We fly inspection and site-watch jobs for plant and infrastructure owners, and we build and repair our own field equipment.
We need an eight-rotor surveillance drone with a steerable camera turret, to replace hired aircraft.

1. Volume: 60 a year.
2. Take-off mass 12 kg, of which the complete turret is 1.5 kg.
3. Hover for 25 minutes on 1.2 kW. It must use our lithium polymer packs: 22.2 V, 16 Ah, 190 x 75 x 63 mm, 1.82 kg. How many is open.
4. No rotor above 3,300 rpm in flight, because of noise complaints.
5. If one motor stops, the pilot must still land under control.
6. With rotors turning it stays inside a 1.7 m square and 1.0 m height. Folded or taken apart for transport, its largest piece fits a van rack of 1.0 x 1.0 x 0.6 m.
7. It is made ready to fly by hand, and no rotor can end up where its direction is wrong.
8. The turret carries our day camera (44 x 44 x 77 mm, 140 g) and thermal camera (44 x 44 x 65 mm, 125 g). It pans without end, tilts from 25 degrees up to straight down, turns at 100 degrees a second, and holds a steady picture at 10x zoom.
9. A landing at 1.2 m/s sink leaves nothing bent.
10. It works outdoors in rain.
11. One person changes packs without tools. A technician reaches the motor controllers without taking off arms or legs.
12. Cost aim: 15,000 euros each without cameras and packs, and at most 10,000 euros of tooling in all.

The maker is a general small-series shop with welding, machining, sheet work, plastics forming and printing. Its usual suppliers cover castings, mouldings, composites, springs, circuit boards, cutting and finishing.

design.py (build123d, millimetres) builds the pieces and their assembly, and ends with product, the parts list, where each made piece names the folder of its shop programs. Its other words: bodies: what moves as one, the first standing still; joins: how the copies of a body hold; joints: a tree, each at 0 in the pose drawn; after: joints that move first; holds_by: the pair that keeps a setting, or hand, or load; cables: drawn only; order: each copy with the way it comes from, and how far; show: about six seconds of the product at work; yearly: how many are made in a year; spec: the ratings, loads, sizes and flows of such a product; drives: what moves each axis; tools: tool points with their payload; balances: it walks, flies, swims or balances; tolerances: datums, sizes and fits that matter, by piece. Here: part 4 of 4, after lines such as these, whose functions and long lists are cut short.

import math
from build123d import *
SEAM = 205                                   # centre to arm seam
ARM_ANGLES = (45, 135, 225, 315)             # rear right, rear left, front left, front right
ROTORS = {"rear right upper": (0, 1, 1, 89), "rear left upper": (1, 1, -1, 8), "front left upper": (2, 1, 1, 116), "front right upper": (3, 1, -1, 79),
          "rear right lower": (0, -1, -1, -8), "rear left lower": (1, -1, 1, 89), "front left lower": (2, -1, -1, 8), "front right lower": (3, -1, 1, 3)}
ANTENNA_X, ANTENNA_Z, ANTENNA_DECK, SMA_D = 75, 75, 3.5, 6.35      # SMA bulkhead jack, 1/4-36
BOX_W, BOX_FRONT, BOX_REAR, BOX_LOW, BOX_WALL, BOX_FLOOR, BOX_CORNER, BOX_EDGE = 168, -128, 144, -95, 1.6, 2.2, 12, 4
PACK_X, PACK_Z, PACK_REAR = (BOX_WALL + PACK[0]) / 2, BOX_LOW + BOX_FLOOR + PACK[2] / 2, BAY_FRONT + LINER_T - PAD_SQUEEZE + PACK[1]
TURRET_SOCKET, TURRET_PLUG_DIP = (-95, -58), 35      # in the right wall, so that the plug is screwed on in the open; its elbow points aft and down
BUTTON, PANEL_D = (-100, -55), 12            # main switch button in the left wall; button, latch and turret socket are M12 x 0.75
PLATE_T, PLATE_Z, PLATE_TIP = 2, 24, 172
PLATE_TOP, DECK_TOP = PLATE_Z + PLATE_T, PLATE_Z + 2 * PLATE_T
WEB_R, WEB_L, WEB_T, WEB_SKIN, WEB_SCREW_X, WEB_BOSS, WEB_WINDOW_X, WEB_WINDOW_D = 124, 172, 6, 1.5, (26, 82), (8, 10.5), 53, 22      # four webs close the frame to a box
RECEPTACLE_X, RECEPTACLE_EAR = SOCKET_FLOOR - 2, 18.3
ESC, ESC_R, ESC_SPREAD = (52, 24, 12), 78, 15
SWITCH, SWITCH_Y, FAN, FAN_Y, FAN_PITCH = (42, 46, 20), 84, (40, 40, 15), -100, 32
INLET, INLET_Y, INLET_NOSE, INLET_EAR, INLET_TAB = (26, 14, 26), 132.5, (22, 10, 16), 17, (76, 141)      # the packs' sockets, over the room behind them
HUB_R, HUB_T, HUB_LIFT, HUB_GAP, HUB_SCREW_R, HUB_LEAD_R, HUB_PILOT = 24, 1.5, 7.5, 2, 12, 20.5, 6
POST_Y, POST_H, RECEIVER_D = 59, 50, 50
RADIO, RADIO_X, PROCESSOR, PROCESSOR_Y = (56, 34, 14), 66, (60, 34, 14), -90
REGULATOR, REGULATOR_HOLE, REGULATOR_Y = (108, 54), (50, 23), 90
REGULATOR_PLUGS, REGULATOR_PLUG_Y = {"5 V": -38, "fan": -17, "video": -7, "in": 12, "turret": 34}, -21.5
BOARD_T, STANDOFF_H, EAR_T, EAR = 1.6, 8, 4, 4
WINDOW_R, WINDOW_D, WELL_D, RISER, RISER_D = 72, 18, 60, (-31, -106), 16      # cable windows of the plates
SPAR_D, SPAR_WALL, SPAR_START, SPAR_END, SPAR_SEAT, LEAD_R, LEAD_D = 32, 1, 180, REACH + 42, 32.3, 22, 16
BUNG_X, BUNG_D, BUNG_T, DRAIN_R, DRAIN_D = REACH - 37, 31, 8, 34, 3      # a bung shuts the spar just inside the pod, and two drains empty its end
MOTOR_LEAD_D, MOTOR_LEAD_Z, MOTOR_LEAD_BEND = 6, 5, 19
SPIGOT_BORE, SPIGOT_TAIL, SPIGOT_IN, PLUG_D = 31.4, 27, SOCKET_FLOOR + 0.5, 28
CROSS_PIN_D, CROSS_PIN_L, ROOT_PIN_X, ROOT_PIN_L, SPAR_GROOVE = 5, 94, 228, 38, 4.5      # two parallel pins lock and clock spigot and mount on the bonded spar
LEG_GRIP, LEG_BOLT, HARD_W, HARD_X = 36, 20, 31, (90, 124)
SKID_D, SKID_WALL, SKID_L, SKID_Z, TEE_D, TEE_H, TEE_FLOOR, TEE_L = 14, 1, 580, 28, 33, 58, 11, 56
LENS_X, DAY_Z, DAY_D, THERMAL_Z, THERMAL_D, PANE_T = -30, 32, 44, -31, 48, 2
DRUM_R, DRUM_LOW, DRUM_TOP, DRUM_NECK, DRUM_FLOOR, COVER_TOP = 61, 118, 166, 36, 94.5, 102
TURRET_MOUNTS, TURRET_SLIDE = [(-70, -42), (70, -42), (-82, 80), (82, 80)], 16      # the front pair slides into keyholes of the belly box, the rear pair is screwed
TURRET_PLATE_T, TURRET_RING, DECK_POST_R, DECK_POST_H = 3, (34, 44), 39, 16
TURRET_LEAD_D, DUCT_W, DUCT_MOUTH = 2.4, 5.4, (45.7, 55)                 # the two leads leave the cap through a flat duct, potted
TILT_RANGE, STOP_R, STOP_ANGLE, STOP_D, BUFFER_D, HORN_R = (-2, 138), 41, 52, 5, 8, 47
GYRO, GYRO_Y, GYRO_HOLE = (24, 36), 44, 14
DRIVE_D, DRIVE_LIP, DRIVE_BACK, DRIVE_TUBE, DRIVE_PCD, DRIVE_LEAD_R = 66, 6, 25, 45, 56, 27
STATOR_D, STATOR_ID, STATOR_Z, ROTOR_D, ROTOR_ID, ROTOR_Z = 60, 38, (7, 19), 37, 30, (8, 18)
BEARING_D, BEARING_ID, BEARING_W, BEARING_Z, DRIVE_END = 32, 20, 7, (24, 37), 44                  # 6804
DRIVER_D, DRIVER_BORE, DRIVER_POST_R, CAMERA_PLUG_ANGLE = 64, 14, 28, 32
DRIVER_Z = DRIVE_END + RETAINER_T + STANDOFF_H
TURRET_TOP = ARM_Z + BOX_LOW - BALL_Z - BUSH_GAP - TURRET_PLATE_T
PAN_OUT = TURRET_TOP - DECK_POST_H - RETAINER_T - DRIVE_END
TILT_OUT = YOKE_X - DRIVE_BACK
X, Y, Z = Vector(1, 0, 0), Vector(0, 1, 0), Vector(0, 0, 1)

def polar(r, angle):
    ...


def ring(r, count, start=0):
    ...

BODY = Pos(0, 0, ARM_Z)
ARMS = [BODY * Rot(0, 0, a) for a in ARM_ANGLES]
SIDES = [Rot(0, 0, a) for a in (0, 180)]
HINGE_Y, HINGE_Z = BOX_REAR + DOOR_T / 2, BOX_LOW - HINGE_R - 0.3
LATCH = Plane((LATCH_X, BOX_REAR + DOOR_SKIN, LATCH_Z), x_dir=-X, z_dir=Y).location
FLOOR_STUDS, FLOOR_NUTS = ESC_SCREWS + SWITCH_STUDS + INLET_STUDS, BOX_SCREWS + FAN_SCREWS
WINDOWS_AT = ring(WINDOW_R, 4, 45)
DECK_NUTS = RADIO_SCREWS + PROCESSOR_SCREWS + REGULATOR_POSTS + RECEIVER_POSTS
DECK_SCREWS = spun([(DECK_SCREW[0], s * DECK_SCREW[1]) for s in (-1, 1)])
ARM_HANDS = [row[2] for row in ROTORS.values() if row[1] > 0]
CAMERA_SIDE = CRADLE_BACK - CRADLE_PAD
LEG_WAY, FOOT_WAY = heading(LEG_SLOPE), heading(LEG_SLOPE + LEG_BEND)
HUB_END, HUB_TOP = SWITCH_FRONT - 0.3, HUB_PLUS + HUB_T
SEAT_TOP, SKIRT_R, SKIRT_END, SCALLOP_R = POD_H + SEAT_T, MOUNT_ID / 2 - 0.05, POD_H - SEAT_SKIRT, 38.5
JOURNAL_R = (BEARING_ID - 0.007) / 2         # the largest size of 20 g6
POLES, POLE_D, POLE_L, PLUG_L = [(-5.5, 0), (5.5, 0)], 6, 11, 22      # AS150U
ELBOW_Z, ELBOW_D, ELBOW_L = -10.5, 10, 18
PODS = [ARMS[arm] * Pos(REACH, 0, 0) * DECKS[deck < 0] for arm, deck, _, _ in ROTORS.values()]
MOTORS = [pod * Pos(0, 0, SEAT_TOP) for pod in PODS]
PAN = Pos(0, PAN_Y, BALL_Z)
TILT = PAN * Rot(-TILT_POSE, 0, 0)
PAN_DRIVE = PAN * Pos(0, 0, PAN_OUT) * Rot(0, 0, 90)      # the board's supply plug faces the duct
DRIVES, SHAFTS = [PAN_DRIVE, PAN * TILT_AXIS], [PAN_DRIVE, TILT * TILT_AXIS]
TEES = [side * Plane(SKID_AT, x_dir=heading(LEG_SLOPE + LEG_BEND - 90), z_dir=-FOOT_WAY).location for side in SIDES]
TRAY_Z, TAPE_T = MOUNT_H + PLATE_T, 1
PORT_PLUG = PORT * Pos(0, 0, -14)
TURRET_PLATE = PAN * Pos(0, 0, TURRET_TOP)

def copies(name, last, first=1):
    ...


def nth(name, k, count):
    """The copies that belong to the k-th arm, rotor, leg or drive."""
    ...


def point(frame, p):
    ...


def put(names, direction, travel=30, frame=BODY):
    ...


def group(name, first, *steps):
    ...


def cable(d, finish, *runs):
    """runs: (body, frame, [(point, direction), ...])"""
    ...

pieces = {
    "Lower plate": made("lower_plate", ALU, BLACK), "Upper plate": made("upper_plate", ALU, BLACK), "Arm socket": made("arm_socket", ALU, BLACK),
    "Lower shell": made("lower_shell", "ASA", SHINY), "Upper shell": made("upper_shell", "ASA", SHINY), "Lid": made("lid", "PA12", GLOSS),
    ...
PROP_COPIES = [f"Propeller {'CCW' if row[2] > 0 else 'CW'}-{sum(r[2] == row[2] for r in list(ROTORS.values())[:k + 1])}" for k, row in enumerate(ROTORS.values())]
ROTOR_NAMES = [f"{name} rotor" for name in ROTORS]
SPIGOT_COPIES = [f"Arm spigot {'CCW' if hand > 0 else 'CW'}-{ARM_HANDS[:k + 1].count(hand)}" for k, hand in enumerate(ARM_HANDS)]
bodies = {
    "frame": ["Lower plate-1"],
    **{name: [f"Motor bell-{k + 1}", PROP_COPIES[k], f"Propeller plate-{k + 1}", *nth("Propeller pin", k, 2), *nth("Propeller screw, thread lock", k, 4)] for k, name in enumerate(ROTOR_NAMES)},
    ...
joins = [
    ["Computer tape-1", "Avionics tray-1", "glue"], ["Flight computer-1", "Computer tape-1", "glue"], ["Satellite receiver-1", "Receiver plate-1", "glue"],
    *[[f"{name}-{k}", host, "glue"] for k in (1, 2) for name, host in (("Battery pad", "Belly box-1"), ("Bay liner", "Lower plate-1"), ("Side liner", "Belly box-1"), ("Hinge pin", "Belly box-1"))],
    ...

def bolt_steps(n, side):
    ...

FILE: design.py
def leg_steps(k):
    side, tee, n = SIDES[k], TEES[k], k + 1
    return [group(f"leg {n}", f"Skid tee-{n}", put(f"Skid-{n}", Y, SKID_L, side), put(f"Skid tip-{2 * k + 1}", -Y, 40, side), put(f"Skid tip-{2 * k + 2}", Y, 40, side), put(nth("Skid heel", k, 2), -Z, 10),
                  put(f"Leg-{n}", Z, TEE_H, tee), *bolt_steps(n + 2, side)),
            put(f"@leg {n}", LEG_WAY, LEG_GRIP + 10, side), *bolt_steps(n, side)]


def motor_steps(k):
    n, pod = k + 1, PODS[k]
    motor = [f"Motor stator-{n}", f"Motor winding-{n}", *nth("Motor bearing", k, 2), f"Motor bell-{n}"]
    return [put(f"Spar grommet-{n}", Z, 20, pod),
            group(f"motor {n}", f"Motor seat-{n}", put(motor, Z, 20, pod), put(nth("Propeller pin", k, 2), Z, 20, pod), put(nth("Motor screw, thread lock", k, 4), -Z, 20, pod)), put(f"@motor {n}", Z, 20, pod),
            *[put(name, (x, y, 0), 15, pod) for name, (x, y) in zip(nth("Seat screw, thread lock", k, 3), ring(1, 3))]]


def socket_steps(k):
    n, arm = k + 1, ARMS[k]
    return [group(f"socket {n}", f"Arm socket-{n}", put(f"Socket key pin-{n}", Z, 10), put(f"Code screw, thread lock-{n}", ARM_HANDS[k] * Y, 10, arm), put(f"Arm receptacle-{n}", -X, 20, arm),
                  put(nth("Receptacle screw, thread lock", k, 2), -X, 10, arm)), put(f"@socket {n}", Z)]

def arm_steps(k):
    n, arm = k + 1, ARMS[k]
    return [group(f"spar {n}", SPIGOT_COPIES[k], put(f"Root flange-{n}", -X, 90, arm), put(f"Arm spar-{n}", X, 70, arm), put(f"Root cross pin-{n}", Y, 50, arm),
                  put(f"Spigot seal, greased-{n}", -X, 60, arm), put(f"Arm plug-{n}", -X, 30, arm), put(f"Spar bung-{n}", X, 100, arm)),
            group(f"pod {n}", f"Motor pod-{n}", put(f"Motor mount-{n}", Z, 70, arm)),
            group(f"arm {n}", f"@spar {n}", put(f"Arm shell-{n}", X, SPAR_END - SEAM + 10, arm), put(f"@pod {n}", X, 100, arm), put(f"Mount cross pin-{n}", Y, 100, arm),
                  put(f"Arm screw, thread lock-{2 * k + 1}", -Y, 15, arm), put(f"Arm screw, thread lock-{2 * k + 2}", Y, 15, arm), *motor_steps(k), *motor_steps(k + 4)),
            put(f"@arm {n}", X, 80, arm), put(f"Arm lock plunger, thread lock-{n}", -Z)]      # it stays in its socket, and is drawn back to let the arm in or out


def drive_steps(k):
    n, drive = k + 1, DRIVES[k]
    rings = list(zip(nth("Bearing outer ring", k, 2), nth("Bearing inner ring", k, 2)))
    return [group(f"shaft {n}", f"Drive shaft-{n}", put(f"Torque motor rotor-{n}", Z, 50, drive)),
            group(f"drive {n}", f"Drive housing-{n}", put(f"Torque motor stator-{n}", -Z, 20, drive), put(list(rings[0]), Z, 30, drive), put(f"@shaft {n}", -Z, 60, drive),
                  put(f"Inner spacer-{n}", Z, 30, drive), put(f"Bearing spacer-{n}", Z, 30, drive), put(list(rings[1]), Z, 20, drive), put(f"Drive nut, thread lock-{n}", Z, 15, drive), put(f"Encoder magnet-{n}", Z, 10, drive))]


def driver_steps(k):
    return [put(names, Z, 15, DRIVES[k]) for names in (nth("Retainer screw, thread lock", k, 4), nth("Driver standoff", k, 3), f"Driver board-{k + 1}", nth("Driver screw, thread lock", k, 3))]


def from_above(name, move):
    """Into the open belly box."""
    return {"put": [name], "path": [list(move), [0, 0, 50]]}


order = [
    {"put": ["Lower plate-1"]}, put(copies("Floor stud", len(FLOOR_STUDS)) + copies("Hub standoff", 4), -Z), put(copies("Floor clinch nut", len(FLOOR_NUTS)), Z), put("Riser grommet-1", Z),
    put("Hub base-1", Z), put(copies("Terminal nut", 2), Z), put("Hub plate-1", Z), put("Hub sheet-1", Z), put("Hub plate-2", Z),
    put([*copies("Speed controller", 8), "Main switch-1", *copies("Battery socket", 2)], Z), put(copies("Floor nut", len(FLOOR_STUDS)), Z),
    put(copies("Terminal spring washer", 2), Z), put(copies("Terminal screw, thread lock", 2), Z), put("Hub cover-1", Z), put(copies("Hub screw", 4), Z),
    *[step for k in range(4) for step in socket_steps(k)], put(copies("Lower plate screw, thread lock", 16), -Z),
    group("rear web", "Frame web-2", put(copies("Web grommet", 2), Y)), put("@rear web", Z, 60), put(["Frame web-1", "Frame web-3", "Frame web-4"], Z, 60), put(copies("Web screw, thread lock", 16), -Z),
    put(copies("Shell spacer", 4), -Z), *[put(f"Bulkhead-{k + 1}", X, 20, arm) for k, arm in enumerate(ARMS)],
    group("underside", "Lower shell-1", put(copies("Seam rib", 4), Z)), put("@underside", -Z, 60), put([*copies("Bay liner", 2), "Fan-1"], -Z), put(copies("Fan screw, thread lock", 2), -Z),
    group("battery bay", "Belly box-1", put(copies("Box insert", 2), -Z), put(copies("Box sleeve", 4), Z), from_above("Turret socket-1", -16 * X), put("Panel nut, thread lock-2", X), put("Power button-1", -X),
          from_above("Panel nut, thread lock-1", 22 * X), from_above("Side liner-1", 8 * X), from_above("Side liner-2", -8 * X), put(copies("Battery pad", 2), Z, 60)),
    put("@battery bay", -Z), put(copies("Box washer", 4), -Z), put(copies("Box screw, thread lock", 4), -Z), put(copies("Leg spacer", 2), Z),
    group("ring", "Upper plate-1", put(copies("Plate clinch nut", len(DECK_SCREWS)), -Z)), put("@ring", Z), put(copies("Upper plate screw, thread lock", 16) + copies("Web screw, thread lock", 32, 17), Z),
    put(copies("Leg hardpoint", 2), -Z), put(copies("Hardpoint screw, thread lock", 8), Z, 70),
    group("avionics", "Avionics deck-1", put(copies("Deck clinch nut", len(DECK_NUTS)), -Z), put(["Well grommet-1", *copies("Window grommet", 4)], Z), put(copies("Shell post", 4), Z),
          put(copies("Shell post screw, thread lock", 4), -Z), put(copies("Tray isolator", 4), Z), put(copies("Tray screw, thread lock", 4), -Z), put("Avionics tray-1", Z), put(copies("Tray screw, thread lock", 8, 5), Z), put("Computer tape-1", Z), put("Flight computer-1", Z),
          put(["Telemetry radio-1", "Video radio-1", "Video processor-1"], Z), put(copies("Avionics screw, thread lock", 6), Z), put(copies("Regulator standoff", 4), Z), put("Regulator board-1", Z),
          put(copies("Regulator screw, thread lock", 4), Z), put(copies("Receiver post", 2), Z), put("Receiver plate-1", Z), put(copies("Receiver plate screw, thread lock", 2), Z), put("Satellite receiver-1", Z)),
    put("@avionics", Z), put(copies("Deck screw, nylon patch lock", len(DECK_SCREWS)), Z), put(copies("Seam seal", 4), Z), put(copies("Bulkhead seal", 4), Z), put("Upper shell-1", Z, 100),
    *leg_steps(0), *leg_steps(1), *[step for k in range(4) for step in arm_steps(k)],
    *drive_steps(0), *drive_steps(1),
    group("ball front", "Ball front shell-1", put(copies("Ball insert", 2), X, 35), put(["Day window-1", "Thermal window-1"], -Y, 40, TILT), put(["Day bezel-1", "Thermal bezel-1"], -Y, 40, TILT)),
    group("ball rear", "Ball rear shell-1", put(copies("Ball insert", 4, 3), X, 35)),
    group("cradle", "Camera cradle-1", put("Stop pin-1", X, 15), put("Stop buffer-1", X, 10), put("Gyro board-1", -X), put(copies("Gyro screw, thread lock", 2), -X),
          put("Trim weight-1", -X), put("Trim screw, thread lock-1", X)),
    group("ball", "@drive 2", put("@cradle", -X, 45), put(copies("Cradle screw, thread lock", 4), -X), put(["Day camera-1", "Thermal camera-1"], -X), put(copies("Camera screw, thread lock", 4), X),
          put(["Day boot-1", "Thermal boot-1"], -Y, 10, TILT), put("@ball front", -Y, 70, TILT), put("@ball rear", Y, 70, TILT), put(copies("Ball shell screw, thread lock", 4), X, 35)),
    group("pan housing", "Pan housing-1", put(copies("Cover insert", 6), X)),
    {"group": "slip ring", "steps": [{"put": ["Slip ring stator-1", "Slip ring rotor-1"]}, put("Slip ring bush-1", -Z)]},
    group("turret top", "Turret plate-1", put("Drum cap-1", -Z), put(copies("Turret bush", 2), Z), put(copies("Turret bush", 4, 3), -Z), put(copies("Bush bolt", 2), -Z), put(copies("Bush washer", 2), Z), put(copies("Bush nut", 2), Z)),
    group("turret", "@drive 1", put("Pan deck-1", Z), *driver_steps(0), put("@slip ring", Z), put(copies("Deck post, thread lock", 4), Z),
          put("@turret top", Z), put(copies("Turret plate screw, thread lock", 4), Z), put("Yoke-1", -Z), put(copies("Yoke screw, thread lock", 4), -Z), put("@pan housing", -Z, 210),
          put(copies("Pan housing screw, thread lock", 4), -X), put("@ball", -X, 60), put(copies("Yoke screw, thread lock", 8, 5), X), put("Tilt retainer-1", X), *driver_steps(1),
          put("Side cover-1", X, 40), put(copies("Cover screw, thread lock", 6), X)),
    {"put": ["@turret"], "path": [[0, TURRET_SLIDE, 0], [0, 0, -60]]}, put(copies("Bush washer", 4, 3), -Z), put(copies("Turret screw, nylon patch lock", 2), -Z), put("Turret plug-1", X, 15),
    group("lid", "Lid-1", put(copies("Antenna jack", 2), -Z), put(copies("Antenna jack nut", 2), Z)),
    put("Lid gasket-1", Z, 50), put("@lid", Z, 50), put(copies("Lid sealing washer", 4), Z), put(copies("Lid screw, nylon patch lock", 4), Z), put(["Long antenna-1", "Short antenna-1"], Z),
    *[put(names, Z * deck, 20) for deck, k in ((1, 0), (-1, 1)) for names in (PROP_COPIES[4 * k:4 * k + 4], nth("Propeller plate", k, 4), nth("Propeller screw, thread lock", k, 16))],      # before the packs, so that no rotor can start under a hand
    put(copies("Battery", 2), Y, 240), {"put": copies("Battery plug", 2), "path": [[0, 0, -INLET_NOSE[2] - PLATE_T - 1], [0, 30, 0]]},
    group("door", "Battery door-1", put(["Door latch-1", "Door latch knob-1"], Y), put("Panel nut, thread lock-3", -Y), put("Latch cam-1", -Y), put("Latch screw, thread lock-1", -Y)),
    put("@door", Y, 60), put("Hinge pin-1", -X), put("Hinge pin-2", X),      # the door is hung with its latch turned open
]

# Supply rails
#   22.2 V: two packs, about 35 A each in hover and 108 A at the peak. Each has its own plug, 8 AWG pair and 150 A fuse in the main switch, whose two blades are bolted to the covered copper hub;
#           12 AWG pairs go on to eight 40 A speed controllers (27 A peak each); a three-core 14 AWG lead runs through the arm's plug to each motor. Plus and minus lie side by side,
#           and low, so that the compass sees about 2 uT of them in hover. The packs are flown as a pair, charged to within 0.1 V.
#   The main switch holds itself on: a press of the power button starts it, and a button or lead that chatters or breaks changes nothing. A short press and then a long one turn it off,
#           which the flight computer bars while it is armed. The telemetry radio's kill output takes the power from all ten drives, with no help from the flight computer.
#           Its two taps feed the regulator board: the live one for the avionics, the switched one for the turret's drives. Turned off, it also drops its own 5 V, and its OFF line
#           pulls the enable pins of both avionics converters low, which leaves 0.2 mA on the packs; with that line broken they run on.
#   5 V: the flight computer has two supplies, 1.5 A from the regulator board (1 A fuse before it) and 2 A from the main switch; it feeds the satellite receiver and the telemetry radio.
#   12 V, 1.6 A (2 A fuse before it): the fan, and the video processor, which feeds the video radio and the cameras.
#   12 V, 1 A, 2.4 A with both torque motors at their peak (3 A fuse before it): a pair of its own to each of the turret's driver boards.
# Signals
#   Flight computer: a lead to each speed controller, the receiver, the telemetry radio, the main switch (current, voltage, armed) and the video processor. Its CAN pair runs in the
#           5 V lead, over the regulator board, to the turret.
#   Turret: one screwed plug takes all. CAN goes to the pan driver board, from its second plug into the slip ring, and on to the tilt driver board. Each board reads its own
#           encoder magnet and drives its torque motor (1.2 A peak). The gyro board hangs on the tilt board; the pan board's gyro and camera plugs stay free. Each camera's supply and video
#           pass the hollow shafts and the slip ring; its serial control lead (zoom, focus, palette, shutter) ends on the tilt board, which passes the commands on from CAN.
#           The contacts of these leads are clicked into their plugs once the leads are threaded.
#   The encoder magnets have four poles, so that their field dies away before it reaches the compass. Their signal repeats every half turn, which is more than the tilt's travel;
#           the pan board tells the two halves apart at the start by a nudge of its motor, whose seven pole pairs answer in the opposite sense half a turn on.
# Cooling: the fan draws air through the belly box's grille and blows it over the speed controllers, the avionics and the regulator board; it leaves by the lower shell's vents, 11 K warmer.
RED, DARK, SIGNAL = "red rubber", "black rubber", "grey rubber"
ESC_LEAD_D, PACK_LEAD_D, PACK_LEAD_X, PACK_LEAD_BEND = 3.2, 5.5, 8.5, 17
MINUS_Z, PLUS_Z = HUB_LIFT - ESC_LEAD_D / 2 - PLATE_Z, HUB_TOP + ESC_LEAD_D / 2 - PLATE_Z
ESC_TOP, SWITCH_TOP, COMPUTER_Z, PLUG_TOP = ESC[2] - PLATE_Z, SWITCH[2] - PLATE_Z, DECK_TOP + TRAY_Z + TAPE_T + 8, DECK_TOP + STANDOFF_H + BOARD_T
SWITCH_SIDE, DRIVER_PLUG_Z = SWITCH[0] / 2, DRIVER_Z + BOARD_T + 2


def inside(d, finish, *spots, frame=BODY):
    return cable(d, finish, ("frame", frame, spots))


def regulator_plug(name):
    return REGULATOR_PLUGS[name], REGULATOR_PLUG_Y + REGULATOR_Y, PLUG_TOP


def window(k, dx, dy):
    """A cable's place in the deck's window over arm k."""
    return WINDOWS_AT[k][0] + dx, WINDOWS_AT[k][1] + dy, PLATE_TOP + 1


def riser(dx, dy):
    return RISER[0] + dx, RISER[1] + dy, -PLATE_Z - 1


def rotor_cables(k, s):
    """Supply, signal and motor leads of the controller on side s of arm k; it drives the upper (1) or lower (-1) motor."""
    esc, arm = BODY * Rot(0, 0, ARM_ANGLES[k] + s * ESC_SPREAD), ARMS[k]
    sx, sy = (math.copysign(1, v) for v in polar(1, ARM_ANGLES[k]))
    bend, rise = MOTOR_LEAD_BEND, MOTOR_LEAD_Z * s
    return [*[inside(ESC_LEAD_D, finish, ((HUB_LEAD_R, 0, z), X), ((HUB_R + 3, 0, z), X), ((ESC_R - ESC[0] / 2, -aside * s, ESC_TOP - under), X), frame=esc)
              for finish, z, aside, under in ((RED, PLUS_Z, 5.5, 2), (DARK, MINUS_Z, 6.5, 5.5))],
            cable(MOTOR_LEAD_D, DARK, ("frame", esc, [((ESC_R - 2, 0, ESC_TOP), (1, -0.2 * s, 0.6))]), ("frame", arm, [((RECEPTACLE_X - 16, 7 * s, 2), X)])),
            inside(MOTOR_LEAD_D, DARK, ((SPIGOT_IN + 14, 0, 6.5 * s), X), ((ROOT_PIN_X + 20, 0, 6.5 * s), X), ((BUNG_X - BUNG_T, 0, rise), X), ((BUNG_X, 0, rise), X),
                   ((BUNG_X + bend, 0, rise + bend * s), Z * s), ((BUNG_X + bend, 0, SEAT_TOP * s), Z * s), frame=arm),
            cable(2, SIGNAL, ("frame", esc, [((ESC_R - 16, -6 * s, ESC_TOP), Z)]), ("frame", arm, [((WINDOW_R - 4, 2 * s, PLATE_TOP + 3), Z)]),
                  ("frame", BODY, [((22.15 * sx, (33 + 2 * s * sx * sy) * sy, COMPUTER_Z), (-sx, 0, 0))]))]


def pack_cables(s, pole, slant, finish):
    """The inner (-1) or outer (1) pole of a pack: in a loop that lets its plug be drawn down, and from the socket through the rear web to the main switch."""
    apart = pole * (PACK_LEAD_D + 0.5) / 2
    x, y, z, bend = WEB_WINDOW_X + apart, INLET_Y - INLET[1] / 2, PACK_Z - apart, PACK_LEAD_BEND
    out, down = polar(1, slant)
    turn = Vector(PACK_LEAD_X + bend * out, PACK_REAR + bend, z - bend * down)
    r = (x - turn.X) / (1 + down)
    loop = [((PACK_LEAD_X, PACK_REAR, z), Y), (turn, (out, 0, -down)), ((x - r, turn.Y, turn.Z + r * (out - 1)), X), ((x, turn.Y, turn.Z + r * out), Z), ((x, turn.Y, -PLATE_TOP - PLUG_L), Z)]
    r = bend + apart + abs(apart)
    feed = [((x, y, -3), -Y), ((x, y - 5.5, -3), -Y), ((x - r, y - 5.5 - r, -4.5), (-1, 0, -0.15)), ((SWITCH_SIDE, y - 5.5 - r, SWITCH_TOP - 4), (-1, 0, -0.15))]
    return [inside(PACK_LEAD_D, finish, *[[(s * a, b, c) for a, b, c in spot] for spot in run]) for run in (loop, feed)]


def through_yoke(y, z):
    """From behind the tilt drive, up the yoke and into the pan shaft."""
    return [((66, y, 30), Z), ((42, y, 80), (-0.2, 0, 1)), ((27, y, PAN_OUT - 12 + z), -X), ((13, y, PAN_OUT - 12 + z), -X), ((z, y, PAN_OUT + 2), Z), ((z, y, PAN_OUT + DRIVER_Z + BOARD_T - 26), Z)]


def camera_cable(rear, z, y):
    start = [((LENS_X + 8, rear, z), Y), ((LENS_X + 8, rear + 14, z / 2), (0, 0, -z)), ((LENS_X + 8, rear + 6, math.copysign(2.5, z)), -Y),
             ((-14, 8, math.copysign(2.5, z)), (0.5, -1, 0)), ((0, y, math.copysign(2.5, z)), X)]
    return cable(2, SIGNAL, ("ball", TILT, start), ("pan", PAN, [((58, y, 2), X), *through_yoke(y, 1)]))


def control_cable(rear, z, s):
    """From a camera through the tilt shaft to its half of the tilt board's camera plug."""
    level, angle = math.copysign(4.6, z), CAMERA_PLUG_ANGLE + 3 * s
    start = [((LENS_X, rear, z), Y), ((LENS_X, rear + 14, (z + level) / 2), (0, 0, -z)), ((LENS_X, rear, level), -Y), ((-18, 0, level), X), ((0, 0, level), X)]
    end = [((*polar(4.5, 90 + 22 * s), DRIVER_PLUG_Z - 2), Z), ((*polar(18, angle + 10), DRIVER_PLUG_Z + 11), (*polar(1, CAMERA_PLUG_ANGLE), 0)),
           ((*polar(DRIVER_D / 2 + 2, angle), DRIVER_PLUG_Z + 11), (*polar(1, angle), 0)), ((*polar(DRIVER_D / 2 + 7.5, angle), DRIVER_PLUG_Z + 5.5), -Z), ((*polar(DRIVER_D / 2, angle), DRIVER_PLUG_Z), (*polar(-1, angle), 0))]
    return cable(1.6, SIGNAL, ("ball", TILT, start), ("pan", DRIVES[1], end))


TURRET_IN = Vector(BOX_W / 2 - BOX_WALL - 8, *TURRET_SOCKET)


def turret_cable(side, *end):
    """From the turret's plug, in a loop that leaves the dampers free, through the duct of the drum's cap."""
    aside, duct = side * (TURRET_LEAD_D / 2 + 0.05), TURRET_TOP - PAN_OUT + (TURRET_LEAD_D + 0.3) / 2
    return cable(TURRET_LEAD_D, DARK, ("frame", PORT_PLUG, [((ELBOW_L, 0, ELBOW_Z - aside), X)]),
                 ("frame", PAN_DRIVE, [((10 + aside, -100 - aside, duct + 14), (0.2, 0.5, -1)), ((7 + aside, -84, duct - aside), (-0.5, 1, -0.1)), ((aside, -DRUM_R - 3, duct), Y), ((aside, -57, duct), Y), *end]))


cables = [
    *[c for k in range(4) for s in (-1, 1) for c in rotor_cables(k, s)],
    *[c for s, finishes in ((-1, (DARK, RED)), (1, (RED, DARK))) for pole, slant, finish in zip((-1, 1), (45, 55), finishes) for c in pack_cables(s, pole, slant, finish)],
    inside(3.5, RED, ((12, SWITCH_Y - 12, SWITCH_TOP), Z), ((12, 58, 10), -Y), ((10, 30, 10), -Y), ((10, 18, 22), Z), ((10, 30, 34), Y), ((10, 42, 34), Y), ((22, 56, 36), (1, 0.3, 0.3)),
           ((33, 59, 48), Z), ((22.5, 64, 59.5), (-1, 0.45, 0)), (Vector(regulator_plug("in")) + 10 * Z, -Z), (regulator_plug("in"), -Z)),
    inside(2.5, RED, (regulator_plug("5 V"), Z), ((-26, 60, COMPUTER_Z + 2), (1, -1, 0)), ((-14, 47.25, COMPUTER_Z), -Y)),
    inside(2.5, RED, (regulator_plug("video"), Z), ((10, 66, 64), X), ((40, 44, 62), -Y), ((40, -48, 62), -Y), ((22, PROCESSOR_Y + 8, DECK_TOP + PROCESSOR[2]), (-0.3, -0.4, -1))),
    inside(2, RED, (regulator_plug("fan"), Z), ((-34, 56, 49), (-1, -0.4, 0)), (window(1, -2, 4), -Z), ((-52, 0, 10), -Y), ((-34, -90, 6), (0.4, -1, -0.5)), (riser(3, 2), -Z), ((-FAN[0] / 2, FAN_Y, -PLATE_TOP - 12), X)),
    inside(4, RED, (regulator_plug("turret"), Z), ((44, 61, 52), (1, -0.75, 0)), (Vector(window(0, 3, 3)) + 12 * Z, -Z), (window(0, 3, 3), -Z), ((46, -10, 10), -Y), ((0, -66, 10), (-1, -0.6, 0)), (riser(0, -3.5), -Z), ((RISER[0], RISER[1] - 3.5, -42), -Z), ((-15, -107, TURRET_IN.Z), (1, 0.15, 0)), (TURRET_IN - 2 * Y, X)),
    inside(4, SIGNAL, ((-16, PROCESSOR_Y + PROCESSOR[1] / 2, DECK_TOP + 9), Y), ((-36, -58, 42), (-1, 0.3, 0)), (window(2, -3, -3), -Z), ((-40, -84, 6), (0.4, -1, -0.2)), (riser(-1, 3), -Z), ((RISER[0] - 1, RISER[1] + 3, -42), -Z), ((-16, -101, TURRET_IN.Z), (1, 0.15, 0)), (TURRET_IN + 2 * Y, X)),
    turret_cable(-1, ((-1, -39.5, DRIVER_PLUG_Z), Y), ((0, -DRIVER_D / 2, DRIVER_PLUG_Z), Y)),
    turret_cable(1, ((2, -43, DRIVER_PLUG_Z + 0.6), (0.3, 1, -0.25)), ((9, -30, DRIVER_PLUG_Z + 1), (0.1, 1, 0.3)), ((7, -16, DRIVER_PLUG_Z + 4.5), Y),
                 ((2, -4, DRIVER_Z + BOARD_T + 1.5), (-0.4, 1, -0.6))),
    inside(2, SIGNAL, ((PROCESSOR[0] / 2, PROCESSOR_Y + 10, DECK_TOP + 9), X), ((59, -63, DECK_TOP + 9), (1, 1, 0)), ((76, -RADIO[0] / 2, DECK_TOP + 9), Y)),
    inside(2, SIGNAL, ((12, -47.25, COMPUTER_Z), -Y), ((10, PROCESSOR_Y + 10, DECK_TOP + PROCESSOR[2]), (0, -0.3, -1))),
    inside(2, SIGNAL, ((-22.15, -12, COMPUTER_Z), -X), ((-RADIO_X + 12, -14, DECK_TOP + RADIO[2]), -Z)),
    inside(2, SIGNAL, ((22.15, 0, COMPUTER_Z), X), ((40, 0, 70), Z), ((RECEIVER_D / 2, 0, DECK_TOP + POST_H + 7), -X)),
    inside(2.5, SIGNAL, ((15, SWITCH_Y, SWITCH_TOP), Z), ((34, 66, 10), (1, -1, 0.2)), (window(0, -3, 4), Z), ((36, 54, COMPUTER_Z - 2), (-1, 0, 0.3)), ((24, 55, COMPUTER_Z), -X), ((16, 47.25, COMPUTER_Z), -Y)),
    inside(2, SIGNAL, ((-RADIO_X + 10, RADIO[0] / 2, DECK_TOP + 11), Y), (window(1, -5, -1), -Z), ((-34, 68, 8), (1, 1, 0)), ((-15, SWITCH_Y, SWITCH_TOP), -Z)),
    inside(2, SIGNAL, ((-BOX_W / 2 + 19, *BUTTON), X), ((-44, -102, -44), (0.6, 0, 1)), (riser(-4.5, -1), Z), ((-36, -88, -2), Y), ((-34, 20, 4), Y), ((-14, SWITCH_Y - 14, SWITCH_TOP), (0.2, 0.5, -1))),
    *[inside(2, DARK, ((s * (RADIO_X + 4), 20, DECK_TOP + RADIO[2]), Z), ((s * 60, 42, 58), (-s, 0.3, 0.3)), ((s * 48, 0, 68), -Y), ((s * 60, -42, 58), (s, -0.2, -0.4)),
             ((s * ANTENNA_X, -14, 49), Y), ((s * ANTENNA_X, 0, ANTENNA_Z - ANTENNA_DECK - 7), Z)) for s in (-1, 1)],      # slack to lift the lid
    *[cable(2.5, DARK, (body, drive, [((DRIVE_LEAD_R, 0, STATOR_Z[1]), Z), ((DRIVE_LEAD_R, 0, DRIVE_BACK + 6), Z), ((42, 0, DRIVER_Z - 6), Z), ((DRIVER_D / 2, 0, DRIVER_PLUG_Z), -X)]))
      for body, drive in zip(("frame", "pan"), DRIVES)],
    inside(2, SIGNAL, ((*polar(DRIVER_D / 2, 225), DRIVER_PLUG_Z), (-1, -1, 0)), ((*polar(39, 238), DRIVER_PLUG_Z), (*polar(1, 328), 0)),
           ((*polar(27, 251), DRIVER_PLUG_Z + 3), (*polar(1, 71), 0.1)), ((*polar(5, 251), DRIVER_Z + BOARD_T + 1.5), (*polar(1, 71), -0.7)), frame=PAN_DRIVE),
    cable(2, RED, ("pan", PAN, [((TILT_OUT + DRIVER_PLUG_Z, DRIVER_D / 2, 0), Y), ((58, 42, 22), Z), ((46, 6, 62), (-0.4, -0.5, 1)), *through_yoke(0, -1.5)[2:]])),
    camera_cable(24, DAY_Z, 2.5), camera_cable(12, THERMAL_Z, -2.5), control_cable(24, DAY_Z, -1), control_cable(12, THERMAL_Z, 1),
    cable(2, SIGNAL, ("ball", TILT, [((CAMERA_SIDE - BOARD_T - 2, GYRO_Y - GYRO[0] / 2, 0), -Y), ((-13, 9, 0), (0.2, -1, 0)), ((-2, 1, 0), X)]),
          ("pan", PAN, [((60, 0, -3), X), ((74, -20, -2), -Y), ((68, -41, 0), -X), ((TILT_OUT + DRIVER_PLUG_Z, -DRIVER_D / 2, 0), Y)])),
]


def flying(turns, **turret):
    return {**{name: 360 * turns for name in ROTOR_NAMES}, **turret}


product = {
    "name": "Coaxial octorotor surveillance drone with camera gimbal",
    "yearly": 60,
    "pieces": pieces,
    "bodies": bodies,
    "joins": joins,
    "joints": [
        *[{"name": name, "type": "hinge", "on": "frame", "moves": name, "at": point(motor, (0, 0, 12)), "axis": [0, 0, row[2]]} for name, motor, row in zip(ROTOR_NAMES, MOTORS, ROTORS.values())],
        {"name": "gimbal pan", "type": "hinge", "on": "frame", "moves": "pan", "at": point(PAN_DRIVE, (0, 0, 34)), "axis": [0, 0, 1]},
        {"name": "gimbal tilt", "type": "hinge", "on": "pan", "moves": "ball", "at": point(DRIVES[1], (0, 0, 34)), "axis": [1, 0, 0], "range": list(TILT_RANGE)},
        {"name": "battery door", "type": "hinge", "on": "frame", "moves": "door", "at": point(BODY, (0, HINGE_Y, HINGE_Z)), "axis": [-1, 0, 0], "range": [0, 180], "after": {"door latch": 90},
         "holds_by": ["Latch cam-1", "Belly box-1"]},
        {"name": "door latch", "type": "hinge", "on": "door", "moves": "latch", "at": point(BODY * LATCH, (0, 0, -4)), "axis": [0, -1, 0], "range": [0, 90], "holds_by": ["Door latch knob-1", "Door latch-1"]},
    ],
    # The rotors' 3,300 rpm is the motor's limit on full packs; the propeller takes 0.7 N m at 2,000 rpm in hover, and the peak at about 2,900.
    "drives": [
        *[{"joint": name, "by": [f"Motor winding-{k + 1}", f"Motor bell-{k + 1}"], "rated": 0.9, "peak": 1.5, "speed": 3300 * 6} for k, name in enumerate(ROTOR_NAMES)],
        *[{"joint": name, "by": [f"Torque motor stator-{k}", f"Torque motor rotor-{k}"], "rated": 0.2, "peak": 0.5, "speed": 120} for k, name in ((1, "gimbal pan"), (2, "gimbal tilt"))],
    ],
    "tools": [{"on": "Turret plate-1", "at": point(TURRET_PLATE, (0, sum(TURRET_RING) / 2, 0)), "payload_kg": 1.5}],
    "balances": True,
    "cables": cables,
    "order": order,
    # The inner rings slide onto a g6 seat by hand, and the nut clamps them against the inner spacer.
    "tolerances": {"Drive housing": {"features": [{"at": [BEARING_D / 2, 0, sum(BEARING_Z) / 2], "size": "H7"}]},
                   "Drive shaft": {"features": [{"at": [JOURNAL_R, 0, sum(BEARING_Z) / 2], "size": "h6"}]}},
    "show": [
        {"move": flying(2, **{"gimbal tilt": 45}), "seconds": 1.2, "steady": True},
        {"move": flying(6, **{"gimbal pan": -70, "gimbal tilt": 75}), "seconds": 1.4, "steady": True},
        {"move": flying(11, **{"gimbal pan": 120, "gimbal tilt": 120}), "seconds": 1.8, "steady": True},
        {"move": flying(15, **{"gimbal pan": 0, "gimbal tilt": 0}), "seconds": 1.6, "steady": True},
    ],
    # With its frame in aluminium and plastics it weighs 13.8 kg, and hovers for about 22 minutes on 1.6 kW
    "spec": {"grams": 12000, "volts": 22.2, "watts": 1200, "run_hours": 0.42, "use": "outdoor", "rpm": 3300},
}
